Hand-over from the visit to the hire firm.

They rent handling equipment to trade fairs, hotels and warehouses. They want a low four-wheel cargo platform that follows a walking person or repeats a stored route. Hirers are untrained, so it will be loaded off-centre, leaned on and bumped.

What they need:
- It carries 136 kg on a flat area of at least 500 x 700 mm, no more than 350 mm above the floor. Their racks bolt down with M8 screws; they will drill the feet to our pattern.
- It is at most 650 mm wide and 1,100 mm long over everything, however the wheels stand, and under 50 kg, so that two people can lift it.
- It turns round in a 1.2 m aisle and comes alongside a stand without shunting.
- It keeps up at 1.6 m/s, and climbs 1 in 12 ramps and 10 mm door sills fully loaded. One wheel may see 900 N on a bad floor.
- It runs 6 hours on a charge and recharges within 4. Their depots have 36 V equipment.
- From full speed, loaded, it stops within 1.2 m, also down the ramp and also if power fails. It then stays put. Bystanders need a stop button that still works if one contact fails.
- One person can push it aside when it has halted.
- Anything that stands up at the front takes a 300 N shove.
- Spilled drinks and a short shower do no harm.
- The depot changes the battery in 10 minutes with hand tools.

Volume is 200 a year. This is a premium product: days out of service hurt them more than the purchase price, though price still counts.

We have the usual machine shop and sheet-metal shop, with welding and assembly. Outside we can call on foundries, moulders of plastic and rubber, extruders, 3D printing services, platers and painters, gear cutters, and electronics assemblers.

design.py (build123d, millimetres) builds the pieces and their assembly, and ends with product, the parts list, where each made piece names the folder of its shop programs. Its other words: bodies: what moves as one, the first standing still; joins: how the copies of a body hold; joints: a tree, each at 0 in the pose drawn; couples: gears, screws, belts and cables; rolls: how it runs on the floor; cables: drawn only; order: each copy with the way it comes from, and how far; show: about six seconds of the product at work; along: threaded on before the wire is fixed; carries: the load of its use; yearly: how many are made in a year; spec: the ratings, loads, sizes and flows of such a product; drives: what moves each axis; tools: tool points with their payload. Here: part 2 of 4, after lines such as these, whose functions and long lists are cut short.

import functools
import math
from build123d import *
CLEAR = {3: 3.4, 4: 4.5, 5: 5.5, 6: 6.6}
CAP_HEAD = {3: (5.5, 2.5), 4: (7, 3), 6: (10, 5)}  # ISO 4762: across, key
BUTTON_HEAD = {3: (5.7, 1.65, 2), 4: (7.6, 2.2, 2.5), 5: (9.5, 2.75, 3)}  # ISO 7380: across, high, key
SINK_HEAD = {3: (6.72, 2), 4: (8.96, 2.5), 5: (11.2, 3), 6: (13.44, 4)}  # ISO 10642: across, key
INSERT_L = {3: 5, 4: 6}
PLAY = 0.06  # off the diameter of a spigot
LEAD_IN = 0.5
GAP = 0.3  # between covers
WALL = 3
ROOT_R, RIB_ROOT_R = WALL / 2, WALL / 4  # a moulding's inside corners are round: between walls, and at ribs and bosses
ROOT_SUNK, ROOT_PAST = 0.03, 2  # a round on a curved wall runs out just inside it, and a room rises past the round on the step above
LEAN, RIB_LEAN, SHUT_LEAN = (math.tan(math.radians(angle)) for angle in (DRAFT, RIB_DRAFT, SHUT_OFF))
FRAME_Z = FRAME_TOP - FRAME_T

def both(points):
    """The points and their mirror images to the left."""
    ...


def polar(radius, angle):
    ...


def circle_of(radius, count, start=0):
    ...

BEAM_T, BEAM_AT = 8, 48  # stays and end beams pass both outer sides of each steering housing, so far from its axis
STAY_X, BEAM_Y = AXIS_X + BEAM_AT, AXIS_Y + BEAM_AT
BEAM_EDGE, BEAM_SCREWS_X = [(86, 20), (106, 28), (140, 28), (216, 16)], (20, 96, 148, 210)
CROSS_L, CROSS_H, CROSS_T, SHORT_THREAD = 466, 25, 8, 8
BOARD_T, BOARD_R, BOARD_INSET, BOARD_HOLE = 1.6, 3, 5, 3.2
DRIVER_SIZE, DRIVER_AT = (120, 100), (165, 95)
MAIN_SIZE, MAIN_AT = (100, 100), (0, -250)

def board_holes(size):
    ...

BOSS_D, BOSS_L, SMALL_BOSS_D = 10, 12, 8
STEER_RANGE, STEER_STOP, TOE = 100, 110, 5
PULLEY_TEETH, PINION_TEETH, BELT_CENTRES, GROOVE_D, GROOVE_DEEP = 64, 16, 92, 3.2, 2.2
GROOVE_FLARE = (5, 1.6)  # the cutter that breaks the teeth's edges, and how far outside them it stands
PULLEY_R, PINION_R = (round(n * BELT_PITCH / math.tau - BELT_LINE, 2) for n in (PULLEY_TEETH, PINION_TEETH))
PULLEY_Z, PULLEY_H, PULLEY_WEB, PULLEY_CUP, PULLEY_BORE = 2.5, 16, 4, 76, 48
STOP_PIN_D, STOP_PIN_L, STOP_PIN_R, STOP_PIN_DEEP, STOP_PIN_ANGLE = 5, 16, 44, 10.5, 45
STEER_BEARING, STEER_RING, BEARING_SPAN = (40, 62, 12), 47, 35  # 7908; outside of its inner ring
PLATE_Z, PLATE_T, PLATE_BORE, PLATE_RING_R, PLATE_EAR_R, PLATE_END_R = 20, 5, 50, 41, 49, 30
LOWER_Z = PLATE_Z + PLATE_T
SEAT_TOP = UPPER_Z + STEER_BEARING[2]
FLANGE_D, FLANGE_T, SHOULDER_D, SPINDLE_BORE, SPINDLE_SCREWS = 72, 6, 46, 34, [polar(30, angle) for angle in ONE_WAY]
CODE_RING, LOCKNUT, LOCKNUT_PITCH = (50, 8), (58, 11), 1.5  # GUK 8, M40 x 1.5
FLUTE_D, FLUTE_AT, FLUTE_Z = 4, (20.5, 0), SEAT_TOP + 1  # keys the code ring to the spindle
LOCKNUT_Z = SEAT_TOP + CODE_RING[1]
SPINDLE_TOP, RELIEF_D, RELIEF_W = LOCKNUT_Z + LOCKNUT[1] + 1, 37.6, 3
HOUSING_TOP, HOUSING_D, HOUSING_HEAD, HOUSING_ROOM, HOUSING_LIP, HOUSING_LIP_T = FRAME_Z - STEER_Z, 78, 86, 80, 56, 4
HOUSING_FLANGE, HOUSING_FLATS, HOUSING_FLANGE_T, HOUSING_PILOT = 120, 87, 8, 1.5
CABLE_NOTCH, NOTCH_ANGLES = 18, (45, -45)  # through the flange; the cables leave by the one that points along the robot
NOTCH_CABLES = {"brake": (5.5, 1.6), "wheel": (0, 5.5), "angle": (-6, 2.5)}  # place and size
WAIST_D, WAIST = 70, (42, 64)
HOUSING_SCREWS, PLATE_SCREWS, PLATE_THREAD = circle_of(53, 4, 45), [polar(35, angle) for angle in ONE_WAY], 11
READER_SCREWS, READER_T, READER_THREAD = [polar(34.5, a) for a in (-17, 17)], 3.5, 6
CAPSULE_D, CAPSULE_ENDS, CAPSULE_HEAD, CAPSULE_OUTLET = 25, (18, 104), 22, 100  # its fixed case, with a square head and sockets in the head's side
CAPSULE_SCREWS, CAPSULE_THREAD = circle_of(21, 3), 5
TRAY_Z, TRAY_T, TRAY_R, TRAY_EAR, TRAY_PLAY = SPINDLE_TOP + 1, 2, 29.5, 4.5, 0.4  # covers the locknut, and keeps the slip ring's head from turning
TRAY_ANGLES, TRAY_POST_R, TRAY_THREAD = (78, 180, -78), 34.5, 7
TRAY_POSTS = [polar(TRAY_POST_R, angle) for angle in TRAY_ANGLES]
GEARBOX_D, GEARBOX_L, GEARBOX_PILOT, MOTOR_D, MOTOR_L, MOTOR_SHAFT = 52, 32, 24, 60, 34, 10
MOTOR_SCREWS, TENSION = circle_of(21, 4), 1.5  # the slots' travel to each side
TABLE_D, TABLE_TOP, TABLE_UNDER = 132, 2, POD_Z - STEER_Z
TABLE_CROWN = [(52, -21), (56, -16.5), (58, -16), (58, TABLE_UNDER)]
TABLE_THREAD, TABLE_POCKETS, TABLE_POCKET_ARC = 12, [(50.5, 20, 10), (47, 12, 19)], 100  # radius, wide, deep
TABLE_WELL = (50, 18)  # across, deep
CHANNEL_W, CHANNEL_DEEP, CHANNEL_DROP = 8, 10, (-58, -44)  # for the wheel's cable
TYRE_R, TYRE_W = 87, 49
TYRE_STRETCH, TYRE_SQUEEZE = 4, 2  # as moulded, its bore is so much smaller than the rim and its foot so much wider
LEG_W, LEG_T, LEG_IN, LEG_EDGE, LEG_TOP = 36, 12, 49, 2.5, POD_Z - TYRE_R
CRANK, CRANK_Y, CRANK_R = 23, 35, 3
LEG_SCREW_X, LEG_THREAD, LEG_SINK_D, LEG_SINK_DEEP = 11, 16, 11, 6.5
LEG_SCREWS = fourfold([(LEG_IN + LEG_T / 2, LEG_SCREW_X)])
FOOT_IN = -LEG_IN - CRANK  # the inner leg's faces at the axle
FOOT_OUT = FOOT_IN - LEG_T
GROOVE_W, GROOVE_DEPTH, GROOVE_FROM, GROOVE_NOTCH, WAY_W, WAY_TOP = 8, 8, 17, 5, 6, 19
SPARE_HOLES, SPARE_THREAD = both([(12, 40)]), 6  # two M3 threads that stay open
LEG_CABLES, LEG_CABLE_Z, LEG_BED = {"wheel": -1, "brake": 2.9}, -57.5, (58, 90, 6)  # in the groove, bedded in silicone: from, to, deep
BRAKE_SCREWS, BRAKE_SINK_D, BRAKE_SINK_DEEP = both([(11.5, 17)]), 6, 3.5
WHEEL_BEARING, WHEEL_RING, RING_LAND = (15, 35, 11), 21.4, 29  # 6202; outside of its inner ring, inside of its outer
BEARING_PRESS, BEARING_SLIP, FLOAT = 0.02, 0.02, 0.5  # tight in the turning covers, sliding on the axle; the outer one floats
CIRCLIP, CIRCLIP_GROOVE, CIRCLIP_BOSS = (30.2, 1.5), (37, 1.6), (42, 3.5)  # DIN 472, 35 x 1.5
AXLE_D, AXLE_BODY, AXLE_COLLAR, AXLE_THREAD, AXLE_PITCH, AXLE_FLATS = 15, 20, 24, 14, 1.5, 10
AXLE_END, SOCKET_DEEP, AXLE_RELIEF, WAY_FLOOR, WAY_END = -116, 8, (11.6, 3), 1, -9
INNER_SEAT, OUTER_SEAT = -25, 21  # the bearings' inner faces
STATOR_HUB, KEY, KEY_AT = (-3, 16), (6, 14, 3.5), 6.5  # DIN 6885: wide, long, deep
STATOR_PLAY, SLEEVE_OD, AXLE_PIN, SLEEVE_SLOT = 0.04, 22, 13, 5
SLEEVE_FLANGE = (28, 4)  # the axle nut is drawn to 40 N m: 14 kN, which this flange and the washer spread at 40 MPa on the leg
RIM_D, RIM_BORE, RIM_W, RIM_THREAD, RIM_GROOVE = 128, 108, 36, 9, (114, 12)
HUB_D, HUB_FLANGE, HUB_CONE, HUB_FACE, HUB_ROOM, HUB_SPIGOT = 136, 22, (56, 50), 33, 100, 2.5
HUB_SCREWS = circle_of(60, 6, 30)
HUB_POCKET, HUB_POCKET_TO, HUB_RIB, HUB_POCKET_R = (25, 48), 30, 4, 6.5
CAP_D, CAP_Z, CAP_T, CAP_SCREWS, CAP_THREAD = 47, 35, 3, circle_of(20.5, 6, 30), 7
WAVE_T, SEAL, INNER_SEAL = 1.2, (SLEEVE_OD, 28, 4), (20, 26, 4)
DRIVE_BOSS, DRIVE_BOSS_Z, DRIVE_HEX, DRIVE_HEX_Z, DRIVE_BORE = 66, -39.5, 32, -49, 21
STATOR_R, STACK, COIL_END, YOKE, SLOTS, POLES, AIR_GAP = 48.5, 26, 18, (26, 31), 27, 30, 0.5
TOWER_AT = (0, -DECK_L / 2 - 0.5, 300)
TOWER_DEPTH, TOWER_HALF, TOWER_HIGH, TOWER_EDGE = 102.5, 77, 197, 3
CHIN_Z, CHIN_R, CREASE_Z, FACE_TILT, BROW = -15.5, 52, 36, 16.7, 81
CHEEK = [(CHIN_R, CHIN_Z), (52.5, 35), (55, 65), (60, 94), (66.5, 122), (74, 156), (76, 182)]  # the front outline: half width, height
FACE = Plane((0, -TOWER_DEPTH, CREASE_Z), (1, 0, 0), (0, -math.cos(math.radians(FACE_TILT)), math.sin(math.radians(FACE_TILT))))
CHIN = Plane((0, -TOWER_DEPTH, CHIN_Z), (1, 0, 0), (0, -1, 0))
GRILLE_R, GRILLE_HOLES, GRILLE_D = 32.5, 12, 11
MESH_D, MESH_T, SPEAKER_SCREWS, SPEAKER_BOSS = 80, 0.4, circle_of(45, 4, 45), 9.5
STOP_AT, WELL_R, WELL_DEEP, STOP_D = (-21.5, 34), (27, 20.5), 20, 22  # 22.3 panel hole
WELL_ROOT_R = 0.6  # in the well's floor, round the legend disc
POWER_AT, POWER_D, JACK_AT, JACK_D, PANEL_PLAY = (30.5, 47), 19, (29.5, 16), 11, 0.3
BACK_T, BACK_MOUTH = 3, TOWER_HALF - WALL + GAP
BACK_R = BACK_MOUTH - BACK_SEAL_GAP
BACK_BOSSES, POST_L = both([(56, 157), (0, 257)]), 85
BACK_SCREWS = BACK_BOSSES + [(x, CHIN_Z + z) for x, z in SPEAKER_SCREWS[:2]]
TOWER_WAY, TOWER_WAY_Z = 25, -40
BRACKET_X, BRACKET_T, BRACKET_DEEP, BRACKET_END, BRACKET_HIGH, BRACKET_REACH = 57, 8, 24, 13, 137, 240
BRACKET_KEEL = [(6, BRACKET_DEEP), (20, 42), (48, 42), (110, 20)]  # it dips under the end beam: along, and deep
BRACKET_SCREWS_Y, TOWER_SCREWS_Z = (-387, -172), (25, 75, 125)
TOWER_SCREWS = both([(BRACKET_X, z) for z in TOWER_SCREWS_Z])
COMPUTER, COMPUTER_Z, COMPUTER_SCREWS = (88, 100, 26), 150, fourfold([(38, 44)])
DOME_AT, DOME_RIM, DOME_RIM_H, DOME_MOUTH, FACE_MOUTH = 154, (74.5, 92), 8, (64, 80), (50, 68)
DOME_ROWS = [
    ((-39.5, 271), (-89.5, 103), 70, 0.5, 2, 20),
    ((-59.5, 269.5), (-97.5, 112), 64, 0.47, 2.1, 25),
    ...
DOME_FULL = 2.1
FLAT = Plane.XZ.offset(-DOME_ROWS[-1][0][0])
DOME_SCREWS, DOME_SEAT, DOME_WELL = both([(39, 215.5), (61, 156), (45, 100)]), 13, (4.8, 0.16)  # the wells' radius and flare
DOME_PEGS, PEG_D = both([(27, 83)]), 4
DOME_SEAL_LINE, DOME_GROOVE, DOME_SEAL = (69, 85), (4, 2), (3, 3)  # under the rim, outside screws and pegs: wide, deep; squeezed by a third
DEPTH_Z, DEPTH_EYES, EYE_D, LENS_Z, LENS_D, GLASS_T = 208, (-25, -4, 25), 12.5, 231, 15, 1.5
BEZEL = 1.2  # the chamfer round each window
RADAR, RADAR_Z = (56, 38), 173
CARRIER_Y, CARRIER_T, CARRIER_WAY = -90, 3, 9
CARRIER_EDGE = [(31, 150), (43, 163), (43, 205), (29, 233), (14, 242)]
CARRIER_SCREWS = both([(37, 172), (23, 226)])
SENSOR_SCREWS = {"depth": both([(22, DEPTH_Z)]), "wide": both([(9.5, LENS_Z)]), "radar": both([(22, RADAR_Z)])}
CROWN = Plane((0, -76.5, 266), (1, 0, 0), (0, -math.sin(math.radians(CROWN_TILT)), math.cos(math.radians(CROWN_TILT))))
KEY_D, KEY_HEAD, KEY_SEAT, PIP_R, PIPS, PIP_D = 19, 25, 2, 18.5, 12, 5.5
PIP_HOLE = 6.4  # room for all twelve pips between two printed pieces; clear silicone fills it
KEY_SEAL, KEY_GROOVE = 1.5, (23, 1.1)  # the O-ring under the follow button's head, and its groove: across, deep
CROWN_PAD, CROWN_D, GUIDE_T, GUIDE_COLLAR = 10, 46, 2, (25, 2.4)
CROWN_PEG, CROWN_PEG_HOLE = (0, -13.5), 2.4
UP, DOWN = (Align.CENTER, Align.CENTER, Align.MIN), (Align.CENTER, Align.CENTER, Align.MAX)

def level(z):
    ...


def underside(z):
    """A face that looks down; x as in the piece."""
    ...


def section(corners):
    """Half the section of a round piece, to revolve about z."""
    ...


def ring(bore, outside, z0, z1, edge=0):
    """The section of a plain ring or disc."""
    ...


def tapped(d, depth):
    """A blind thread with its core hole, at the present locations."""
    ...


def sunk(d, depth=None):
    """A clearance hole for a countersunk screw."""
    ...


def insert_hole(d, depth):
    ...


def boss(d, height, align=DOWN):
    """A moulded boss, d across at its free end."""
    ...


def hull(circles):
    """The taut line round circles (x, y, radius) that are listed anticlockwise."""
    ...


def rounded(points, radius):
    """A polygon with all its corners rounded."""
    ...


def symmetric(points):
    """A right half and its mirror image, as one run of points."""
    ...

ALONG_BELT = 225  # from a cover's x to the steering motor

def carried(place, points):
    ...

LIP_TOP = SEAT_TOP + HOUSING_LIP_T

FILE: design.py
HOUSING_SECTION = [
    (STEER_BEARING[1] / 2, LOWER_Z, LEAD_IN), (HOUSING_D / 2, LOWER_Z, LEAD_IN), (HOUSING_D / 2, SEAT_TOP - 5), (HOUSING_HEAD / 2, SEAT_TOP),
    (HOUSING_HEAD / 2, HOUSING_TOP - HOUSING_FLANGE_T, 2), (HOUSING_FLANGE / 2, HOUSING_TOP - HOUSING_FLANGE_T, LEAD_IN), (HOUSING_FLANGE / 2, HOUSING_TOP, LEAD_IN),
    (HOUSING_HEAD / 2, HOUSING_TOP), (HOUSING_HEAD / 2, HOUSING_TOP + HOUSING_PILOT, LEAD_IN), (HOUSING_ROOM / 2, HOUSING_TOP + HOUSING_PILOT, 1),
    (HOUSING_ROOM / 2, LIP_TOP), (HOUSING_LIP / 2, LIP_TOP, LEAD_IN), (HOUSING_LIP / 2, SEAT_TOP), (STEER_BEARING[1] / 2, SEAT_TOP),
]
FLANGE_HOLES = carried(Rot(0, 0, -ALONG_BELT), HOUSING_SCREWS)


def make_steering_housing():
    with BuildPart() as housing:
        revolve(section(HOUSING_SECTION), Axis.Z)
        revolve(section(ring(WAIST_D, HOUSING_HEAD, *WAIST)), Axis.Z, mode=Mode.SUBTRACT)
        Box(HOUSING_FLATS, HOUSING_FLATS, 3 * HOUSING_TOP, rotation=(0, 0, -ALONG_BELT), mode=Mode.INTERSECT)
        with Locations(*(Rot(0, 0, angle) * Pos(0, 0, HOUSING_TOP - HOUSING_FLANGE_T) for angle in NOTCH_ANGLES)):
            Box(HOUSING_FLANGE, CABLE_NOTCH, 2 * HOUSING_FLANGE_T, align=(Align.MIN, Align.CENTER, Align.MIN), mode=Mode.SUBTRACT)
        with Locations(level(HOUSING_TOP)), Locations(*FLANGE_HOLES):
            Hole(6 / 2, HOUSING_FLANGE_T + 1)
        with Locations(underside(LOWER_Z)), Locations(*PLATE_SCREWS):
            tapped(4, PLATE_THREAD)
        with Locations(level(LIP_TOP)), Locations(*READER_SCREWS):
            tapped(3, READER_THREAD)
        with Locations(level(LIP_TOP)), Locations(*TRAY_POSTS):
            tapped(3, TRAY_THREAD)
    return housing.part


def tray_blank():
    with BuildSketch() as head:
        Circle((CAPSULE_D + TRAY_PLAY) / 2)
        Rectangle(CAPSULE_HEAD + TRAY_PLAY, CAPSULE_HEAD + TRAY_PLAY, rotation=NOTCH_ANGLES[0], mode=Mode.INTERSECT)
    with BuildSketch() as blank:
        Circle(TRAY_R)
        with Locations(*(Rot(0, 0, angle) for angle in TRAY_ANGLES)):
            SlotCenterPoint((TRAY_POST_R / 2, 0), (TRAY_POST_R, 0), 2 * TRAY_EAR)
        add(head.sketch, mode=Mode.SUBTRACT)
        with Locations(*TRAY_POSTS):
            Circle(CLEAR[3] / 2, mode=Mode.SUBTRACT)
    return blank.sketch


def make_cable_tray():
    with BuildPart() as tray:
        extrude(tray_blank(), TRAY_T)
    return tray.part


# The spacers are of one length: the nut is drawn up solid, and the bearings keep the preload that is ground into the pair.
SPACER_L = BEARING_SPAN - STEER_BEARING[2]
SPACER_SIZE, SPINDLE_SPACER_SIZE = (HOUSING_LIP, STEER_BEARING[1] - 0.1), (STEER_BEARING[0] + 0.1, SHOULDER_D)


def make_bearing_spacer():
    with BuildPart() as spacer:
        revolve(section(ring(*SPACER_SIZE, 0, SPACER_L, LEAD_IN)), Axis.Z)
    return spacer.part


def make_spindle_spacer():
    with BuildPart() as spacer:
        revolve(section(ring(*SPINDLE_SPACER_SIZE, 0, SPACER_L, LEAD_IN)), Axis.Z)
    return spacer.part


SEAT_R, RELIEF_Z = (STEER_BEARING[0] - BEARING_SLIP) / 2, LOCKNUT_Z - RELIEF_W + 1  # with the nut off, the fork slides out to free the belt
SPINDLE_SECTION = [
    (SPINDLE_BORE / 2, 0, LEAD_IN), ((FLANGE_D - PLAY) / 2, 0, LEAD_IN), ((FLANGE_D - PLAY) / 2, FLANGE_T, LEAD_IN), (SHOULDER_D / 2, FLANGE_T, 0.8),
    (SHOULDER_D / 2, LOWER_Z, LEAD_IN), (SEAT_R, LOWER_Z), (SEAT_R, SPINDLE_TOP, 1.2), (SPINDLE_BORE / 2, SPINDLE_TOP, 1),
]


def make_spindle():
    with BuildPart() as spindle:
        revolve(section(SPINDLE_SECTION), Axis.Z)
        revolve(section(ring(RELIEF_D, SHOULDER_D, RELIEF_Z, RELIEF_Z + RELIEF_W)), Axis.Z, mode=Mode.SUBTRACT)
        with Locations(*SPINDLE_SCREWS):
            Hole(CLEAR[5] / 2)
        with Locations((*FLUTE_AT, FLUTE_Z)):
            Cylinder(FLUTE_D / 2, SPINDLE_TOP, align=UP, mode=Mode.SUBTRACT)
        with Locations(underside(0)), Locations(*CAPSULE_SCREWS):
            tapped(3, CAPSULE_THREAD)
    return spindle.part


PULLEY_TOP, WEB_TOP = PULLEY_Z + PULLEY_H, FLANGE_T + PULLEY_WEB
PULLEY_SECTION = [
    (FLANGE_D / 2, PULLEY_Z, LEAD_IN), (PULLEY_R, PULLEY_Z), (PULLEY_R, PULLEY_TOP, LEAD_IN), (PULLEY_CUP / 2, PULLEY_TOP, LEAD_IN), (PULLEY_CUP / 2, WEB_TOP),
    (PULLEY_BORE / 2, WEB_TOP), (PULLEY_BORE / 2, FLANGE_T), (FLANGE_D / 2, FLANGE_T),
]
GROOVES = circle_of(PULLEY_R - GROOVE_DEEP + GROOVE_D / 2, PULLEY_TEETH)
FLARES = circle_of(PULLEY_R + GROOVE_FLARE[1], PULLEY_TEETH)
STOP_HOLES = [polar(STOP_PIN_R, s * STOP_PIN_ANGLE) for s in (1, -1)]  # the pin goes in the one that points out of the corner


def make_steering_pulley():
    with BuildPart() as pulley:
        revolve(section(PULLEY_SECTION), Axis.Z)
        with Locations(*GROOVES):
            Hole(GROOVE_D / 2)
        with Locations(*FLARES):
            Hole(GROOVE_FLARE[0] / 2)
        with Locations(*SPINDLE_SCREWS):
            Hole(CLEAR[5] / 2)
        with Locations(level(PULLEY_TOP)), Locations(*STOP_HOLES):
            Hole(STOP_PIN_D / 2, STOP_PIN_DEEP)
    return pulley.part


def motor_plate_blank():
    """Holds the bearings in, carries the gearmotor in slots, and stops the pin with its ears."""
    free = STEER_STOP + math.degrees(math.asin(STOP_PIN_D / 2 / STOP_PIN_R))
    with BuildSketch() as blank:
        add(hull([(0, 0, PLATE_EAR_R), (BELT_CENTRES, 0, PLATE_END_R)]))
        Polygon((0, 0), *(polar(2 * PLATE_EAR_R, 180 + free * k / 2) for k in range(-2, 3)), align=None, mode=Mode.SUBTRACT)
        Circle(PLATE_RING_R)
        fillet([v for v in blank.vertices() if abs(abs(math.degrees(math.atan2(v.Y, v.X))) - 180 + free) < 0.1], 1.5)
        Circle(PLATE_BORE / 2, mode=Mode.SUBTRACT)
        with Locations((BELT_CENTRES, 0)):
            SlotCenterToCenter(2 * TENSION, GEARBOX_PILOT + GAP, mode=Mode.SUBTRACT)
            with Locations(*MOTOR_SCREWS):
                SlotCenterToCenter(2 * TENSION, 5, mode=Mode.SUBTRACT)
    return blank.sketch


def make_motor_plate():
    with BuildPart() as plate:
        extrude(motor_plate_blank(), PLATE_T)
        with Locations(underside(0)), Locations(*PLATE_SCREWS):
            sunk(4)
    return plate.part


# ================================================================ fork
TABLE_SECTION = [
    (0, TABLE_CROWN[0][1]), *TABLE_CROWN, (TABLE_D / 2, TABLE_UNDER, LEAD_IN), (TABLE_D / 2, TABLE_TOP, LEAD_IN),
    (FLANGE_D / 2, TABLE_TOP, LEAD_IN), (FLANGE_D / 2, 0), (TABLE_WELL[0] / 2, 0, LEAD_IN), (TABLE_WELL[0] / 2, -TABLE_WELL[1]), (0, -TABLE_WELL[1]),
]
NOTCH_W, NOTCH_IN, NOTCH_R = LEG_W + 0.2, LEG_IN - 0.1, 3


def table_pocket(radius, width):
    with BuildSketch() as pocket:
        with BuildLine(mode=Mode.PRIVATE) as line:
            CenterArc((0, 0), radius, 90 - TABLE_POCKET_ARC / 2, TABLE_POCKET_ARC)
        SlotArc(line.wire(), width)
    return pocket.sketch


def make_turntable():
    with BuildPart() as table:
        revolve(section(TABLE_SECTION), Axis.Z)
        with BuildSketch(level(TABLE_UNDER)):  # the legs' seats
            with Locations(*both([(NOTCH_IN + LEG_W / 2, 0)])):
                RectangleRounded(LEG_W, NOTCH_W, NOTCH_R)
        extrude(amount=-LEG_T, mode=Mode.SUBTRACT)
        with Locations(*SPINDLE_SCREWS):
            tapped(5, TABLE_THREAD)
        with Locations(level(TABLE_TOP)), Locations(*LEG_SCREWS):
            CounterBoreHole(CLEAR[6] / 2, LEG_SINK_D / 2, LEG_SINK_DEEP)
        with BuildSketch(level(TABLE_TOP)):
            SlotCenterPoint((CHANNEL_DROP[0] / 2, 0), (0, 0), CHANNEL_W)
        extrude(amount=-CHANNEL_DEEP, mode=Mode.SUBTRACT)
        with BuildSketch():
            SlotCenterPoint((sum(CHANNEL_DROP) / 2, 0), (CHANNEL_DROP[1], 0), CHANNEL_W)
        extrude(amount=TABLE_D, both=True, mode=Mode.SUBTRACT)
        for radius, width, deep in TABLE_POCKETS:
            with BuildSketch(level(TABLE_TOP)):
                with PolarLocations(0, 2):
                    add(table_pocket(radius, width))
            extrude(amount=-deep, mode=Mode.SUBTRACT)
    return table.part


def leg_outline():
    with BuildSketch() as outline:
        Circle(LEG_W / 2)
        Rectangle(LEG_W, LEG_TOP, align=(Align.CENTER, Align.MIN))
    return outline.sketch


def leg_top(z):
    return Plane((0, LEG_TOP, z), (1, 0, 0), (0, 1, 0))


def make_outer_leg():
    with BuildPart() as leg:
        extrude(level(LEG_IN) * leg_outline(), LEG_T)
        chamfer([e for e in leg.edges() if e.bounding_box().size.Z < 0.01 and e.center().Y < LEG_TOP - 1], LEG_EDGE)
        with Locations(underside(LEG_IN)):
            CounterSinkHole(AXLE_PIN / 2, AXLE_PIN / 2 + LEAD_IN, SOCKET_DEEP + 0.5, counter_sink_angle=90)
        with Locations(leg_top(LEG_IN + LEG_T / 2)), Locations(*both([(LEG_SCREW_X, 0)])):
            tapped(6, LEG_THREAD)
    return leg.part


def crank_profile():
    """The inner leg from the front: along the axle, and up."""
    inner, outer, low, top = -LEG_IN, -LEG_IN - LEG_T, -LEG_W / 2, CRANK_Y + LEG_T
    hollows = [(FOOT_IN, CRANK_Y), (outer, top)]
    with BuildSketch() as profile:
        Polygon((FOOT_OUT, low), (FOOT_IN, low), hollows[0], (inner, CRANK_Y), (inner, LEG_TOP), (outer, LEG_TOP), hollows[1], (FOOT_OUT, top), align=None)
        fillet([v for v in profile.vertices() if any(math.dist((v.X, v.Y), c) < 0.01 for c in hollows)], CRANK_R)
    return profile.sketch


def axle_hole():
    with BuildSketch() as hole:
        Circle(AXLE_THREAD / 2 + 0.15)
        Rectangle(AXLE_FLATS + 0.2, LEG_W, mode=Mode.INTERSECT)
        fillet(hole.vertices().filter_by(lambda v: abs(v.X) > 1), 1.6)
    return hole.sketch


LEG_GROOVES = [  # from, wide, to, floor
    (0, WAY_W, WAY_TOP, FOOT_IN), (GROOVE_FROM, GROOVE_W, CRANK_Y + LEG_T, FOOT_OUT + GROOVE_DEPTH),
    (CRANK_Y - 2, GROOVE_W, LEG_TOP, -LEG_IN - LEG_T + GROOVE_DEPTH), (LEG_TOP - GROOVE_NOTCH, GROOVE_W, LEG_TOP + 1, -LEG_IN),
]


def make_inner_leg():
    """Cranked round the brake, with a groove for the wheel's cable."""
    half = LEG_W / 2
    with BuildPart() as leg:
        extrude(Plane((0, 0, 0), (0, 0, 1), (-1, 0, 0)) * crank_profile(), half, both=True)
        chamfer([e for e in leg.edges() if e.bounding_box().size.X < 0.01 and -half + 1 < e.center().Y < LEG_TOP - 1], LEG_EDGE)
        with BuildSketch(Plane.XZ):  # the round end
            Polygon((-half, FOOT_IN + 1), (-2 * half, FOOT_IN + 1), (-2 * half, FOOT_OUT - 1), (LEG_EDGE + 1 - half, FOOT_OUT - 1), (-half, FOOT_OUT + LEG_EDGE), align=None)
        revolve(axis=Axis.Z, revolution_arc=180, mode=Mode.SUBTRACT)
        extrude(level(FOOT_OUT) * axle_hole(), LEG_T, mode=Mode.SUBTRACT)
        for start, width, end, floor in LEG_GROOVES:
            with BuildSketch(level(FOOT_OUT)):
                SlotCenterPoint((0, (start + end) / 2), (0, end), width)
            extrude(amount=floor - FOOT_OUT, mode=Mode.SUBTRACT)
        with Locations(Plane((0, 0, FOOT_OUT), (-1, 0, 0), (0, 0, -1))):
            with Locations(*BRAKE_SCREWS):
                CounterBoreHole(CLEAR[3] / 2, BRAKE_SINK_D / 2, BRAKE_SINK_DEEP, LEG_T + 1)
            with Locations(*SPARE_HOLES):
                tapped(3, SPARE_THREAD)
        with Locations(leg_top(-LEG_IN - LEG_T / 2)), Locations(*both([(LEG_SCREW_X, 0)])):
            tapped(6, LEG_THREAD)
    return leg.part


# ================================================================ wheel
AXLE_TIP, OUTER_BEARING_END, STATOR_SEAT = LEG_IN + SOCKET_DEEP, OUTER_SEAT + WHEEL_BEARING[2], (AXLE_BODY - STATOR_PLAY) / 2
INNER_BEARING_END, SLIP_R, PIN_R = INNER_SEAT - WHEEL_BEARING[2], (AXLE_D - BEARING_SLIP) / 2, (AXLE_PIN - PLAY) / 2
FLATS_END, COLLAR_END, PIN_Z = FOOT_IN + FLOAT, OUTER_SEAT - WAVE_T, OUTER_BEARING_END + FLOAT
AXLE_SECTION = [
    (0, AXLE_END), (AXLE_THREAD / 2, AXLE_END, 1.2), (AXLE_THREAD / 2, FLATS_END), (SLIP_R, FLATS_END + LEAD_IN), (SLIP_R, INNER_SEAT), (STATOR_SEAT, INNER_SEAT, LEAD_IN),
    (STATOR_SEAT, STATOR_HUB[1]), (AXLE_COLLAR / 2, STATOR_HUB[1]), (AXLE_COLLAR / 2, COLLAR_END, 1.5), (SLIP_R, COLLAR_END), (SLIP_R, PIN_Z, 0.3), (PIN_R, PIN_Z),
    (PIN_R, AXLE_TIP, 0.8), (0, AXLE_TIP),
]
THREAD_END = FOOT_OUT + 2  # the relief lies inside the leg
ON_TOP = Plane((0, 0, 0), (0, 0, 1), (0, 1, 0))  # x along the axle


def make_axle():
    """Stands still: flats in the inner leg take the motor's torque. The cable's channel runs out through the threaded end, so that bearing and sleeve slide on over the lead."""
    with BuildPart() as axle:
        revolve(section(AXLE_SECTION), Axis.Z)
        revolve(section(ring(AXLE_RELIEF[0], AXLE_BODY, THREAD_END, THREAD_END + AXLE_RELIEF[1])), Axis.Z, mode=Mode.SUBTRACT)
        with Locations(*((s * (AXLE_FLATS + AXLE_D) / 2, 0, FLATS_END) for s in (1, -1))):
            Box(AXLE_D, AXLE_BODY, FLATS_END - AXLE_END, align=DOWN, mode=Mode.SUBTRACT)
        with BuildSketch(ON_TOP.offset(WAY_FLOOR)):
            SlotCenterPoint(((AXLE_END + WAY_END) / 2, 0), (WAY_END, 0), WAY_W)
        extrude(amount=AXLE_BODY, mode=Mode.SUBTRACT)
        with BuildSketch(ON_TOP.offset(AXLE_BODY / 2 - KEY[2])):
            with Locations((KEY_AT, 0)):
                SlotOverall(KEY[1], KEY[0])
        extrude(amount=AXLE_BODY, mode=Mode.SUBTRACT)
    return axle.part


SLEEVE_SECTION = ring(AXLE_PIN, SLEEVE_OD, PIN_Z, LEG_IN, LEAD_IN)
SLEEVE_BORE, SLEEVE_NECK = AXLE_D + 0.04, FOOT_IN + SLEEVE_FLANGE[1]
INNER_SLEEVE_SECTION = [
    (SLEEVE_BORE / 2, FOOT_IN, 0.3), (SLEEVE_FLANGE[0] / 2, FOOT_IN, 0.3), (SLEEVE_FLANGE[0] / 2, SLEEVE_NECK, 0.3), (INNER_SEAL[0] / 2, SLEEVE_NECK, LEAD_IN),
    (INNER_SEAL[0] / 2, INNER_BEARING_END, 0.3), (SLEEVE_BORE / 2, INNER_BEARING_END, 0.3),
]


def make_axle_sleeve():
    """Bonded on the axle's pin, clear of the floating bearing. The outer seal runs on it."""
    with BuildPart() as sleeve:
        revolve(section(SLEEVE_SECTION), Axis.Z)
    return sleeve.part


def make_inner_sleeve():
    """Through it the axle's nut clamps the inner bearing. Its flange bears on the leg and centres the brake, the inner seal runs on it, and the cable rises through its slot"""
    with BuildPart() as sleeve:
        revolve(section(INNER_SLEEVE_SECTION), Axis.Z)
        with BuildSketch(ON_TOP):
            SlotCenterPoint((FOOT_IN, 0), (FOOT_IN + SLEEVE_SLOT, 0), WAY_W)
        extrude(amount=AXLE_D, mode=Mode.SUBTRACT)
    return sleeve.part


RIM_SECTION = ring(RIM_BORE, RIM_D, -RIM_W / 2, RIM_W / 2, LEAD_IN)


def make_rim():
    with BuildPart() as rim:
        revolve(section(RIM_SECTION), Axis.Z)
        revolve(section(ring(RIM_GROOVE[0], HUB_D, -RIM_GROOVE[1] / 2, RIM_GROOVE[1] / 2)), Axis.Z, mode=Mode.SUBTRACT)
        with Locations(level(RIM_W / 2), underside(-RIM_W / 2)), Locations(*HUB_SCREWS):
            tapped(3, RIM_THREAD)
    return rim.part


def hub_shell(floor):
    """What both hub covers share, from the floor inside round to the rim of the face."""
    spigot, seat = (RIM_BORE - PLAY) / 2, RIM_W / 2
    return [
        (HUB_ROOM / 2, floor), (HUB_ROOM / 2, seat - HUB_SPIGOT), (spigot, seat - HUB_SPIGOT, LEAD_IN), (spigot, seat), (HUB_D / 2, seat),
        (HUB_D / 2, HUB_FLANGE, 0.8), (HUB_CONE[0], HUB_FLANGE), (HUB_CONE[1], HUB_FACE, 0.8),
    ]


TIGHT_R = (WHEEL_BEARING[1] - BEARING_PRESS) / 2
OUTER_HUB_SECTION = [(TIGHT_R, OUTER_SEAT, LEAD_IN), *hub_shell(OUTER_SEAT), (CAP_D / 2, HUB_FACE), (CAP_D / 2, CAP_Z, 0.3), (TIGHT_R, CAP_Z, LEAD_IN)]
HEX_BLANK, INNER_BOSS_Z, INNER_SEAL_Z = DRIVE_HEX / math.sqrt(3) + 0.5, -INNER_SEAT - CIRCLIP_BOSS[1], -DRIVE_HEX_Z - INNER_SEAL[2]
INNER_HUB_SECTION = [  # drawn looking outward, like the outer one
    (TIGHT_R, INNER_BOSS_Z, LEAD_IN), *hub_shell(INNER_BOSS_Z), (DRIVE_BOSS / 2, HUB_FACE), (DRIVE_BOSS / 2, -DRIVE_BOSS_Z, 0.8), (HEX_BLANK, -DRIVE_BOSS_Z), (HEX_BLANK, -DRIVE_HEX_Z, 1.2),
    (INNER_SEAL[1] / 2, -DRIVE_HEX_Z, 0.3), (INNER_SEAL[1] / 2, INNER_SEAL_Z), (DRIVE_BORE / 2, INNER_SEAL_Z), (DRIVE_BORE / 2, 1 - INNER_BEARING_END),
    (RING_LAND / 2, 1 - INNER_BEARING_END), (RING_LAND / 2, -INNER_BEARING_END), (TIGHT_R, -INNER_BEARING_END),
]
CIRCLIP_ENDS = (-INNER_SEAT - CIRCLIP_GROOVE[1], -INNER_SEAT)


def hub_pocket():
    """One of six pockets between the ribs"""
    apex = HUB_RIB / 2 / math.sin(math.radians(30))
    with BuildSketch() as pocket:
        Circle(HUB_POCKET[1])
        Circle(HUB_POCKET[0], mode=Mode.SUBTRACT)
        with Locations((apex, 0)):
            Polygon((0, 0), polar(HUB_D, -30), polar(HUB_D, 30), align=None, mode=Mode.INTERSECT)
        fillet([v for v in pocket.vertices() if abs(v.Y) > 1], HUB_POCKET_R)
    return pocket.sketch


def make_outer_hub_cover():
    with BuildPart() as cover:
        revolve(section(OUTER_HUB_SECTION), Axis.Z)
        with BuildSketch(level(HUB_POCKET_TO)):
            with PolarLocations(0, 6):
                add(hub_pocket())
        extrude(amount=OUTER_SEAT - HUB_POCKET_TO, mode=Mode.SUBTRACT)
        with Locations(level(HUB_FLANGE)), Locations(*HUB_SCREWS):
            sunk(3)
        with Locations(level(CAP_Z)), Locations(*CAP_SCREWS):
            tapped(3, CAP_THREAD)
    return cover.part


def make_inner_hub_cover():
    """Holds the locating bearing between a shoulder and a circlip. Its boss centres the code ring, and its hexagon drives the brake's disc."""
    with BuildPart() as cover:
        revolve(section(INNER_HUB_SECTION), Axis.Z)
        revolve(section(ring(0, CIRCLIP_GROOVE[0], *CIRCLIP_ENDS)), Axis.Z, mode=Mode.SUBTRACT)
        revolve(section(ring(CIRCLIP_BOSS[0], HUB_ROOM, INNER_BOSS_Z, -INNER_SEAT)), Axis.Z, mode=Mode.SUBTRACT)
        with BuildSketch(level(-DRIVE_BOSS_Z)):
            Circle(DRIVE_HEX)
            RegularPolygon(DRIVE_HEX / 2, 6, major_radius=False, mode=Mode.SUBTRACT)
        extrude(amount=DRIVE_BOSS_Z - DRIVE_HEX_Z, mode=Mode.SUBTRACT)
        with BuildSketch(level(HUB_POCKET_TO)):
            with PolarLocations(0, 6):
                add(hub_pocket())
        extrude(amount=-INNER_SEAT - HUB_POCKET_TO, mode=Mode.SUBTRACT)
        with Locations(level(HUB_FLANGE)), Locations(*HUB_SCREWS):
            sunk(3)
    return cover.part


CAP_TOP, CAP_NOSE, NOSE_R = CAP_Z + CAP_T, OUTER_BEARING_END, TIGHT_R - PLAY / 2
CAP_SECTION = [
    (SEAL[0] / 2 + 1, CAP_NOSE + 1), (RING_LAND / 2, CAP_NOSE + 1), (RING_LAND / 2, CAP_NOSE), (NOSE_R, CAP_NOSE, 0.3), (NOSE_R, CAP_Z), (CAP_D / 2, CAP_Z), (CAP_D / 2, CAP_TOP, 0.3),
    (SEAL[1] / 2, CAP_TOP, 0.3), (SEAL[1] / 2, CAP_TOP - SEAL[2]), (SEAL[0] / 2 + 1, CAP_TOP - SEAL[2]),
]


def make_bearing_cap():
    with BuildPart() as cap:
        revolve(section(CAP_SECTION), Axis.Z)
        with Locations(*CAP_SCREWS):
            Hole(CLEAR[3] / 2, CAP_TOP + 1)
    return cap.part


def make_tyre():
    with BuildPart() as tyre:
        with BuildSketch(Plane.XZ):
            with Locations((TYRE_R - TYRE_W / 2, 0)):
                Circle(TYRE_W / 2)
            Rectangle(RIM_D - TYRE_STRETCH, TYRE_W, mode=Mode.SUBTRACT)
            with Locations((0, RIM_W), (0, -RIM_W)):
                Rectangle(HUB_D + 1, RIM_W - TYRE_SQUEEZE, mode=Mode.SUBTRACT)
        revolve(axis=Axis.Z)
    return tyre.part


# ================================================================ tower
def tower_outline(half):
    with BuildSketch() as outline:
        with Locations((0, TOWER_HIGH / 2)):
            SlotCenterToCenter(TOWER_HIGH, 2 * half, rotation=90)
    return outline.sketch

def tower_body(wall=0.0):
    """From a plain round-ended back to a front that narrows to the chin and leans back under the dome."""
    side = [(x - wall, z) for x, z in CHEEK]
    with BuildPart() as body:
        with BuildSketch(Plane.XZ.offset(TOWER_DEPTH)) as front:
            with BuildLine():
                Spline(side, tangents=[(0, 1), (0, 1)])
                Spline([(-x, z) for x, z in side], tangents=[(0, 1), (0, 1)])
                CenterArc((0, CHIN_Z), CHIN_R - wall, 180, 180)
                EllipticalCenterArc((0, side[-1][1]), BROW - wall, side[-1][0], start_angle=-90, arc_size=180, rotation=90)
            make_face()
        loft([Plane.XZ * tower_outline(TOWER_HALF - wall), front.sketch], ruled=True)
        split(bisect_by=FACE.offset(-wall), keep=Keep.BOTTOM)
        if wall:
            split(bisect_by=CHIN.offset(-wall), keep=Keep.BOTTOM)
        faces = [f for f in body.faces().filter_by(GeomType.PLANE) if f.normal_at().Y < 0]
        fillet([e for f in faces for e in f.edges() if e.bounding_box().size.Z > 0.01], ROOT_R if wall else TOWER_EDGE)
    return body.part


def stop_well(wall=0.0):
    """The well round the stop button, or with a wall its back."""
    slope = (WELL_R[0] - WELL_R[1]) / WELL_DEEP
    floor, root = (WELL_R[1] + wall * (0.9 - slope), -WELL_DEEP - wall), (WELL_R[0] + wall * (0.9 - slope), ROOT_SUNK - wall)
    top = [root, (root[0] + wall, root[1]), (root[0] + wall, 1)] if wall else [(WELL_R[0] + slope, 1)]
    with BuildPart() as well:
        with BuildSketch(Plane.XZ) as half:
            Polygon((0, floor[1]), floor, *top, (0, 1), align=None)
            fillet([v for v in half.vertices() if math.dist((v.X, v.Y), root if wall else floor) < 0.01], ROOT_R if wall else WELL_ROOT_R)
        revolve(axis=Axis.Z)
    return FACE.location * Pos(STOP_AT) * well.part


def boss_cores():
    """The long bosses are cored from the front, under the dome."""
    start = BACK_T + INSERT_L[3] + 3
    with BuildPart() as cores:
        with Locations(Plane.XZ.offset(start)), Locations(*BACK_BOSSES):
            Cone(2.2, 2.2 + TOWER_DEPTH * RIB_LEAN, TOWER_DEPTH, align=UP)
    return cores.part


FACE_HOLES = [  # place on the face, across, deep
    *((at, 5, 2 * INSERT_L[4]) for at in DOME_SCREWS), *((at, PEG_D + 2 * GAP, WALL + 1) for at in DOME_PEGS),
    (STOP_AT, STOP_D + PANEL_PLAY, WELL_DEEP + WALL + 1), (POWER_AT, POWER_D + PANEL_PLAY, WALL + 1), (JACK_AT, JACK_D + PANEL_PLAY, WALL + 1),
]


def tower_moulding():
    """The shell as it leaves the mould, before its face is drilled."""
    sunk_by = INSERT_L[4] + 1
    with BuildPart() as inside:
        with Locations(Plane.XZ.offset(BACK_T)), Locations(*BACK_BOSSES):
            boss(SMALL_BOSS_D + 0.5, TOWER_DEPTH, UP)
        for x, y in DOME_SCREWS:
            with Locations(Pos(FACE.from_local_coords((x, y, -sunk_by / 2))) * Plane.XZ.offset(-sunk_by).location):
                boss(BOSS_D + 1, 3 * sunk_by, UP)
        add(stop_well(WALL))
        with Locations(CHIN.offset(-WALL - SPEAKER_BOSS)), Locations(*SPEAKER_SCREWS):
            boss(SMALL_BOSS_D - 1, SPEAKER_BOSS + 1, UP)
    with BuildPart() as room:
        add(tower_body(WALL))
        add(inside.part, mode=Mode.SUBTRACT)
        face = room.faces().filter_by(FACE).sort_by(SortBy.AREA)[-1]
        fillet([e for e in face.edges() if e.geom_type == GeomType.ELLIPSE and e.is_closed], RIB_ROOT_R)
    with BuildPart() as shell:
        add(tower_body())
        add(room.part, mode=Mode.SUBTRACT)
        extrude(Plane.XZ * tower_outline(BACK_MOUTH), BACK_T, both=True, mode=Mode.SUBTRACT)
        add(boss_cores(), mode=Mode.SUBTRACT)
        with Locations(Plane.XZ.offset(BACK_T + BOSS_L)), Locations(*BACK_BOSSES):
            insert_hole(3, BOSS_L)
        with BuildSketch(FACE):
            with Locations((0, DOME_AT)):
                Ellipse(*FACE_MOUTH)
        extrude(amount=WALL + 1, dir=(0, 1, 0), both=True, mode=Mode.SUBTRACT)
        add(stop_well(), mode=Mode.SUBTRACT)
        with Locations(CHIN):
            with PolarLocations(GRILLE_R, GRILLE_HOLES):
                Hole(GRILLE_D / 2, WALL + 1)
            with Locations(*((x, y, -WALL) for x, y in SPEAKER_SCREWS)):
                insert_hole(3, SPEAKER_BOSS)
    return shell.part


def make_tower_shell():
    with BuildPart() as shell:
        add(tower_moulding())
        for at, d, depth in FACE_HOLES:
            with Locations(FACE), Locations(at):
                Hole(d / 2, depth)
    return shell.part


def dome_section(top, bottom, half, widest, full, lean, wall):
    """An egg-shaped section of the dome, upright or leaning with the face."""
    up = Vector(0, *top) - Vector(0, *bottom)
    plane = Plane(Vector(0, *bottom) + up * widest, (1, 0, 0), Vector(1, 0, 0).cross(up)).offset(-wall * math.sin(math.radians(lean)))
    inset, points = wall * math.cos(math.radians(lean)), []
    for c, s in circle_of(1, 24):
        power, high = (DOME_FULL, up.length * (1 - widest)) if s > 0 else (full, up.length * widest)
        r = (abs(c) ** power + abs(s) ** power) ** (-1 / power)
        points.append(plane.from_local_coords(((half - inset) * r * c, (high - inset) * r * s)))
    return Wire([Edge.make_spline(points, periodic=True, parameters=list(range(25)))])


@functools.cache
def dome_body(wall=0.0):
    return Solid.make_loft([dome_section(*row, wall) for row in DOME_ROWS])


WINDOWS = [(x, DEPTH_Z, EYE_D) for x in DEPTH_EYES] + [(0, LENS_Z, LENS_D)]


def dome_band(width):
    with BuildSketch() as band:
        with Locations((0, DOME_AT)):
            Ellipse(*(r + width / 2 for r in DOME_SEAL_LINE))
            Ellipse(*(r - width / 2 for r in DOME_SEAL_LINE), mode=Mode.SUBTRACT)
    return band.sketch


def make_dome():
    well, flare = DOME_WELL
    with BuildPart() as room:
        add(dome_body(WALL))
        with BuildSketch(FACE.offset(-1)):
            with Locations((0, DOME_AT)):
                Ellipse(*DOME_MOUTH)
        extrude(amount=DOME_RIM_H + 1)
        with Locations(FACE.offset(-2)), Locations(*DOME_SCREWS):
            Cone(well + 1.5, well + 1.5 + 60 * flare, 60, align=UP, mode=Mode.SUBTRACT)
        with Locations(FACE.offset(-2)), Locations(*DOME_PEGS):
            Cylinder(PEG_D, DOME_RIM_H, align=UP, mode=Mode.SUBTRACT)
        with Locations(FLAT), Locations(*CARRIER_SCREWS):
            Cylinder(4, CARRIER_Y - FLAT.origin.Y, align=DOWN, mode=Mode.SUBTRACT)
        with Locations(CROWN):
            Cylinder(CROWN_D / 2 + 1, 2 * CROWN_PAD, mode=Mode.SUBTRACT)
    with BuildPart() as dome:
        for lift, shrink in ((0, 0), (DOME_RIM_H, 1.5)):
            with BuildSketch(FACE.offset(lift)):
                with Locations((0, DOME_AT)):
                    Ellipse(DOME_RIM[0] - shrink, DOME_RIM[1] - shrink / 2)
        loft()
        fillet(dome.faces().sort_by(Axis(FACE.origin, FACE.z_dir))[-1].edges(), 1.2)
        add(dome_body())
        add(room.part, mode=Mode.SUBTRACT)
        with Locations(FACE.offset(DOME_SEAT)), Locations(*DOME_SCREWS):
            Cone(well, well + 60 * flare, 60, align=UP, mode=Mode.SUBTRACT)
            Hole(CLEAR[4] / 2, DOME_SEAT + 1)
        with Locations(FACE), Locations(*DOME_PEGS):
            Cone(PEG_D / 2 - GAP, PEG_D / 2, WALL, align=DOWN)
        extrude(FACE * dome_band(DOME_GROOVE[0]), DOME_GROOVE[1], mode=Mode.SUBTRACT)
        with Locations(FLAT):
            for x, z, d in WINDOWS:
                with Locations((x, z)):
                    CounterBoreHole(d / 2 - 1, d / 2 + 0.1, GLASS_T + GAP, WALL + 1)
                    Cone(d / 2, d / 2 + BEZEL, BEZEL, align=DOWN, mode=Mode.SUBTRACT)
        with Locations(Plane.XZ.offset(-CARRIER_Y + INSERT_L[3] + 2)), Locations(*CARRIER_SCREWS):
            insert_hole(3, INSERT_L[3] + 2)
        with Locations(CROWN.offset(KEY_SEAT)):
            CounterBoreHole((KEY_D + PANEL_PLAY) / 2, KEY_HEAD / 2 + GAP, 2 * KEY_SEAT, CROWN_PAD + KEY_SEAT + 1)
            with PolarLocations(PIP_R, PIPS):
                Cylinder(PIP_HOLE / 2, 2 * (CROWN_PAD + KEY_SEAT + 1), mode=Mode.SUBTRACT)
        with Locations(CROWN.offset(-KEY_SEAT)):
            Hole(KEY_GROOVE[0] / 2, KEY_GROOVE[1])
    return dome.part


def make_crown_light_guide():
    """Twelve pips that end flush with the dome. It is bonded under the crown with clear silicone, which also fills the gap round each pip."""
    with BuildPart() as guide:
        with Locations((0, 0, -CROWN_PAD)), PolarLocations(PIP_R, PIPS):
            Cylinder(PIP_D / 2, 2 * CROWN_PAD, align=UP)
        add(CROWN.to_local_coords(dome_body()), mode=Mode.INTERSECT)
        with Locations((0, 0, -CROWN_PAD)):
            Cylinder(CROWN_D / 2, GUIDE_T, align=DOWN)
            Cylinder(GUIDE_COLLAR[0] / 2, GUIDE_T + GUIDE_COLLAR[1], align=DOWN)
            with Locations(CROWN_PEG):
                Cylinder(1, GUIDE_T + GUIDE_COLLAR[1] + BOARD_T, align=DOWN)
        Hole(KEY_D / 2 + GAP)
    return guide.part


def carrier_blank():
    with BuildSketch() as blank:
        add(rounded(symmetric(CARRIER_EDGE), 4))
        for points, d in ((CARRIER_SCREWS, CLEAR[3]), (sum(SENSOR_SCREWS.values(), []), CLEAR[3]), ([(0, z) for z in (DEPTH_Z, LENS_Z, RADAR_Z)], CARRIER_WAY)):
            with Locations(*points):
                Circle(d / 2, mode=Mode.SUBTRACT)
    return blank.sketch


def make_sensor_carrier():
    """Keeps both cameras and the radar in line"""
    with BuildPart() as carrier:
        extrude(carrier_blank(), CARRIER_T)
    return carrier.part


BACK_COMPUTER_SCREWS = [(x, COMPUTER_Z + z) for x, z in COMPUTER_SCREWS]


BRACKET_TOP = FRAME_Z - TOWER_AT[2]


def back_blank():
    with BuildSketch() as blank:
        add(tower_outline(BACK_R))
        with Locations(*both([(BRACKET_X - BRACKET_T / 2 - LEAD_IN + BACK_R / 2, BRACKET_TOP + LEAD_IN)])):
            Rectangle(BACK_R, 2 * BACK_R, align=(Align.CENTER, Align.MAX), mode=Mode.SUBTRACT)
        with Locations((0, TOWER_WAY_Z)):
            Circle(TOWER_WAY / 2, mode=Mode.SUBTRACT)
    return blank.sketch


def make_tower_back():
    """Carries the shell, and is the computer's heat sink"""
    with BuildPart() as back:
        extrude(back_blank(), BACK_T)
        with Locations(level(BACK_T)):
            with Locations(*BACK_SCREWS, *BACK_COMPUTER_SCREWS):
                sunk(3)
            with Locations(*TOWER_SCREWS):
                sunk(4)
    return back.part


def bracket_blank():
    """A knee from the cross member forward under the frame, and up inside the tower. Its x is the robot's y"""
    under, front, inside = BRACKET_TOP - BRACKET_DEEP, -BACK_T - BRACKET_DEEP, (-BACK_T, BRACKET_TOP)
    keel = [(along, BRACKET_TOP - deep) for along, deep in [*BRACKET_KEEL, (BRACKET_REACH, BRACKET_END)]]
    with BuildSketch() as blank:
        Polygon(
            (front, under + 10), (front + 10, under), *keel, (BRACKET_REACH, BRACKET_TOP), inside,
            (-BACK_T, BRACKET_HIGH), (-BACK_T - BRACKET_END, BRACKET_HIGH), (front, BRACKET_DEEP), align=None,
        )
        with Locations((-BEAM_Y - TOWER_AT[1], BRACKET_TOP)):
            Rectangle(BEAM_T + 2, 2 * BEAM_EDGE[0][1] + 3, mode=Mode.SUBTRACT)
        fillet([v for v in blank.vertices() if math.dist((v.X, v.Y), inside) > 1], 2)
    return blank.sketch


BRACKET_HOLES = [  # where, and the way out
    *(((y - TOWER_AT[1], BRACKET_TOP, BRACKET_T / 2), (0, 1, 0)) for y in BRACKET_SCREWS_Y), *(((-BACK_T, z, BRACKET_T / 2), (1, 0, 0)) for z in TOWER_SCREWS_Z),
]


def make_tower_bracket():
    with BuildPart() as bracket:
        extrude(bracket_blank(), BRACKET_T)
        with Locations(*(Plane(at, z_dir=out) for at, out in BRACKET_HOLES)):
            tapped(4, SHORT_THREAD)
    return bracket.part


# ================================================================ circuit boards
def make_board(size):
    with BuildPart() as board:
        with BuildSketch():
            RectangleRounded(*size, BOARD_R)
            with Locations(*board_holes(size)):
                Circle(BOARD_HOLE / 2, mode=Mode.SUBTRACT)
        extrude(amount=BOARD_T)
    return board.part


def make_driver_board():
    return make_board(DRIVER_SIZE)


def make_main_board():
    return make_board(MAIN_SIZE)


def make_crown_board():
    with BuildPart() as board:
        with BuildSketch():
            Circle(CROWN_D / 2)
            Circle(KEY_D / 2 + GAP, mode=Mode.SUBTRACT)
            with Locations(CROWN_PEG):
                Circle(CROWN_PEG_HOLE / 2, mode=Mode.SUBTRACT)
        extrude(amount=BOARD_T)
    return board.part


# ================================================================ bought: fasteners and bearings
def round_part(corners):
    with BuildPart() as part:
        revolve(section(corners), Axis.Z)
    return part.part


def screw(head, d, length, key, top):
    """A socket screw: its head's section on a plain shank."""
    with BuildPart() as part:
        revolve(section([(0, -length), (d / 2, -length, d / 10), *head, (0, top)]), Axis.Z)
        with BuildSketch(level(top)):
            RegularPolygon(key / 2, 6, major_radius=False)
        extrude(amount=-0.45 * d, mode=Mode.SUBTRACT)
    return part.part


def make_cap_screw(d, length):
    across, key = CAP_HEAD[d]
    return screw([(d / 2, 0), (across / 2, 0), (across / 2, d, d / 12)], d, length, key, d)


def make_button_screw(d, length):
    across, high, key = BUTTON_HEAD[d]
    return screw([(d / 2, 0), (across / 2, 0), (across / 2, high / 6), (0.38 * across, 0.65 * high), (0.6 * key + 0.1, high)], d, length, key, high)


def make_sunk_screw(d, length):
    across, key = SINK_HEAD[d]
    return screw([(d / 2, (d - across) / 2), (across / 2, 0)], d, length, key, 0)


def make_set_screw(d, length):
    return screw([(d / 2, 0)], d, length, d / 2, 0)


def make_nut(d, flats, high, collar=0):
    with BuildPart() as nut:
        with BuildSketch():
            RegularPolygon(flats / 2, 6, major_radius=False)
        extrude(amount=high)
        revolve(section([(0, 0), (flats / 2, 0), (0.6 * flats, flats / 16), (0.6 * flats, high - flats / 16), (flats / 2, high), (0, high)]), Axis.Z, mode=Mode.INTERSECT)
        if collar:
            Cylinder(0.47 * flats, high + collar, align=UP)
        Hole(d / 2)
    return nut.part


def make_ring(bore, outside, z0, z1, edge=0):
    """Washers, inserts, standoffs, studs, pins, windows and the like."""
    return round_part(ring(bore, outside, z0, z1, edge))


def make_stop_pin():
    with BuildPart() as pin:
        revolve(section(ring(STOP_PIN_D - 2, STOP_PIN_D + 0.04, 0, STOP_PIN_L, 0.4)), Axis.Z)
        Box(STOP_PIN_D, 0.5, STOP_PIN_L, align=(Align.MIN, Align.CENTER, Align.MIN), mode=Mode.SUBTRACT)
    return pin.part


def make_steering_outer_ring():
    _, outside, wide = STEER_BEARING
    land, seal = HOUSING_LIP / 2, 0.5
    return round_part([(STEER_RING / 2, seal), (land, seal), (land, 0), (outside / 2, 0, LEAD_IN), (outside / 2, wide, LEAD_IN), (land, wide), (land, wide - seal), (STEER_RING / 2, wide - seal)])


def make_locknut():
    (across, high), r = LOCKNUT, STEER_BEARING[0] / 2
    with BuildPart() as nut:
        revolve(section([(r, 0), (CODE_RING[0] / 2, 0), (across / 2, 2), (across / 2, high, LEAD_IN), (r, high)]), Axis.Z)
        with PolarLocations(across / 2, 4):
            Box(5, 6, high, align=UP, mode=Mode.SUBTRACT)
    return nut.part


def make_angle_ring():
    """Its lug lies in the spindle's flute."""
    with BuildPart() as code:
        revolve(section(ring(STEER_BEARING[0] + PLAY, CODE_RING[0], SEAT_TOP, LOCKNUT_Z, 1.6)), Axis.Z)
        with Locations((*FLUTE_AT, SEAT_TOP + CODE_RING[1] / 2)):
            Cylinder((FLUTE_D - PLAY) / 2, CODE_RING[1] / 2)
    return code.part


def make_circlip():
    bore, thick = CIRCLIP
    with BuildPart() as clip:
        with BuildSketch():
            Circle(CIRCLIP_GROOVE[0] / 2)
            Circle(bore / 2, mode=Mode.SUBTRACT)
            with PolarLocations(bore / 2, 2, -20, 80):
                Circle(2.4)
                Circle(1.1, mode=Mode.SUBTRACT)
            Polygon((0, 0), polar(bore, -12), polar(bore, 12), align=None, mode=Mode.SUBTRACT)
        extrude(amount=thick)
    return clip.part


def make_v_ring():
    r = SHOULDER_D / 2 - 0.3
    return round_part([(r, -7), (r + 5, -7), (r + 5, -3.8), (r + 2, -3.4), (r + 5.5, -0.8), (r + 5.5, 0.3), (r + 4.5, 0.3), (r, -2.2)])


def make_shaft_seal(shaft, outside, wide):
    return round_part([(shaft / 2 + 0.6, 0), (outside / 2, 0), (outside / 2, wide), (shaft / 2 - 0.2, wide), (shaft / 2 - 0.2, wide - 1), (shaft / 2 + 0.6, wide - 2)])


CABLE_Y = WAY_FLOOR + 3.1


def make_axle_potting():
    """Fills the cable's channel under the inner bearing and its seal."""
    with BuildPart() as potting:
        with BuildSketch(level(INNER_SEAT)):
            Circle(SLIP_R)
            with Locations((0, WAY_FLOOR)):
                Rectangle(WAY_W, AXLE_D, align=(Align.CENTER, Align.MIN), mode=Mode.INTERSECT)
            with Locations((0, CABLE_Y)):
                Circle(NOTCH_CABLES["wheel"][1] / 2, mode=Mode.SUBTRACT)
        extrude(amount=DRIVE_HEX_Z - INNER_SEAT)
    return potting.part


def make_leg_potting():
    """Holds both cables down in the inner leg's groove"""
    start, end, deep = LEG_BED
    with BuildPart() as potting:
        with BuildSketch(Plane.XZ.offset(-end)):
            with Locations((0, GROOVE_DEPTH - LEG_IN - LEG_T)):
                Rectangle(GROOVE_W, deep, align=(Align.CENTER, Align.MAX))
            for use, x in LEG_CABLES.items():
                with Locations((x, LEG_CABLE_Z)):
                    Circle(NOTCH_CABLES[use][1] / 2, mode=Mode.SUBTRACT)
        extrude(amount=end - start)
    return potting.part


def make_key():
    with BuildPart() as key:
        with BuildSketch():
            SlotOverall(KEY[1], KEY[0])
        extrude(amount=KEY[0])
    return key.part


# ================================================================ bought: the brake, and the drives
def sector(inner, outer, middle, degrees):
    with BuildSketch() as piece:
        Circle(outer)
        Circle(inner, mode=Mode.SUBTRACT)
        Polygon((0, 0), polar(3 * outer, middle - degrees / 2), polar(3 * outer, middle + degrees / 2), align=None, mode=Mode.INTERSECT)
    return piece.sketch


TOOTH_W, SHOE_T, SLOT_MOUTH, TERMINAL_Y, TERMINAL_Z, FIRST_TOOTH = 4, 2.5, 2, 21, -7.5, 90
LATCH, LATCH_R, LATCH_STEP, HALL_ANGLE = (1.5, 4, 3), STATOR_R - 0.9, 3 * 360 / SLOTS, 270  # every third slot: 240 electrical degrees
HALL_Z, HALL_SCREWS, HALL_THREAD = -COIL_END - 0.5, [polar(sum(YOKE) / 2, HALL_ANGLE + s * 18) for s in (1, -1)], 6
LATCHES = [Rot(0, 0, HALL_ANGLE + k * LATCH_STEP) * Pos(LATCH_R, 0, -STACK / 2) for k in (-1, 0, 1)]


def make_stator_core():
    with BuildPart() as core:
        with BuildSketch(level(-STACK / 2)):
            Circle(STATOR_R)
            Circle(STATOR_R - SHOE_T, mode=Mode.SUBTRACT)
            with PolarLocations(STATOR_R, SLOTS, FIRST_TOOTH + 180 / SLOTS):
                Rectangle(4 * SHOE_T, SLOT_MOUTH, mode=Mode.SUBTRACT)
            with PolarLocations(YOKE[0], SLOTS, FIRST_TOOTH):
                Rectangle(STATOR_R - YOKE[0] - 1, TOOTH_W, align=(Align.MIN, Align.CENTER))
            Circle(YOKE[1])
            Circle(YOKE[0], mode=Mode.SUBTRACT)
        extrude(amount=STACK)
        with Locations((0, 0, STATOR_HUB[0])):
            Cylinder(AXLE_BODY / 2 + 5, STATOR_HUB[1] - STATOR_HUB[0], align=UP)
            with PolarLocations(YOKE[0] - 5, 3, 30):
                Box(14, 9, STACK / 2, align=UP)
        with Locations((0, TERMINAL_Y, TERMINAL_Z)):
            Box(14, YOKE[0] - TERMINAL_Y + 1, 9, align=(Align.CENTER, Align.MIN, Align.CENTER))
        with Locations(*LATCHES):
            Box(LATCH[0] + 2 * GAP, LATCH[1] + GAP, LATCH[2] + GAP, align=UP, mode=Mode.SUBTRACT)
        with Locations(level(HALL_Z)), Locations(*HALL_SCREWS):
            Cylinder((YOKE[1] - YOKE[0] - GAP) / 2, -HALL_Z, align=UP)
            Cylinder(3 / 2, HALL_THREAD, align=UP, mode=Mode.SUBTRACT)
        Hole(AXLE_BODY / 2)
        Box(KEY[0], AXLE_BODY / 2 - KEY[2] + KEY[0] + GAP, 2 * STACK, align=(Align.CENTER, Align.MIN, Align.CENTER), mode=Mode.SUBTRACT)
    return core.part


def make_stator_winding():
    root, tip = YOKE[1] + 0.5, STATOR_R - SHOE_T - 1
    with BuildPart() as winding:
        with BuildSketch(level(-COIL_END)):
            with PolarLocations(0, SLOTS, FIRST_TOOTH):
                Polygon((root, -3.3), (tip, -4.7), (tip, 4.7), (root, 3.3), align=None)
        extrude(amount=2 * COIL_END)
        with PolarLocations(YOKE[1], SLOTS, FIRST_TOOTH):
            Box(STATOR_R - YOKE[1], TOOTH_W, STACK, align=(Align.MIN, Align.CENTER, Align.CENTER), mode=Mode.SUBTRACT)
        revolve(section(ring(2 * root - 4, 2 * root + 3, STACK / 2 + 1, COIL_END - 1)), Axis.Z)
    return winding.part


def make_magnet_ring():
    """Its iron stops on the inner cover's spigot."""
    with BuildPart() as rotor:
        with BuildSketch():
            Circle(STATOR_R + AIR_GAP + 2.5)
            with PolarLocations(STATOR_R + AIR_GAP + 2.5, POLES):
                Rectangle(8, 1, mode=Mode.SUBTRACT)
            Circle(STATOR_R + AIR_GAP, mode=Mode.SUBTRACT)
        extrude(amount=STACK / 2 + 1, both=True)
        revolve(section(ring(2 * (STATOR_R + AIR_GAP + 2.4), RIM_BORE - PLAY, HUB_SPIGOT - RIM_W / 2, RIM_W / 2 - HUB_SPIGOT - LEAD_IN)), Axis.Z)
    return rotor.part


WHEEL_CODE, CODE_GAP = (CIRCLIP_BOSS[0] + PLAY, 49), 0.5


def make_hall_board():
    """Three Hall latches reach into the slots' mouths, under the magnets; the encoder's reading chip faces the code ring."""
    under = HALL_Z - BOARD_T
    with BuildPart() as board:
        extrude(level(under) * sector(CIRCLIP_BOSS[0] / 2 - 2, STATOR_R - 0.1, HALL_ANGLE, 2 * LATCH_STEP + 10), BOARD_T)
        with Locations(*HALL_SCREWS):
            Hole(BOARD_HOLE / 2)
        with Locations(*LATCHES):
            Box(*LATCH, align=UP)
            Box(0.4, 3, -HALL_Z - STACK / 2, align=DOWN)
        with Locations((*polar(sum(WHEEL_CODE) / 4, HALL_ANGLE), under)):
            Box(4, 4, INNER_BOSS_Z + under - CODE_GAP, align=DOWN)
    return board.part
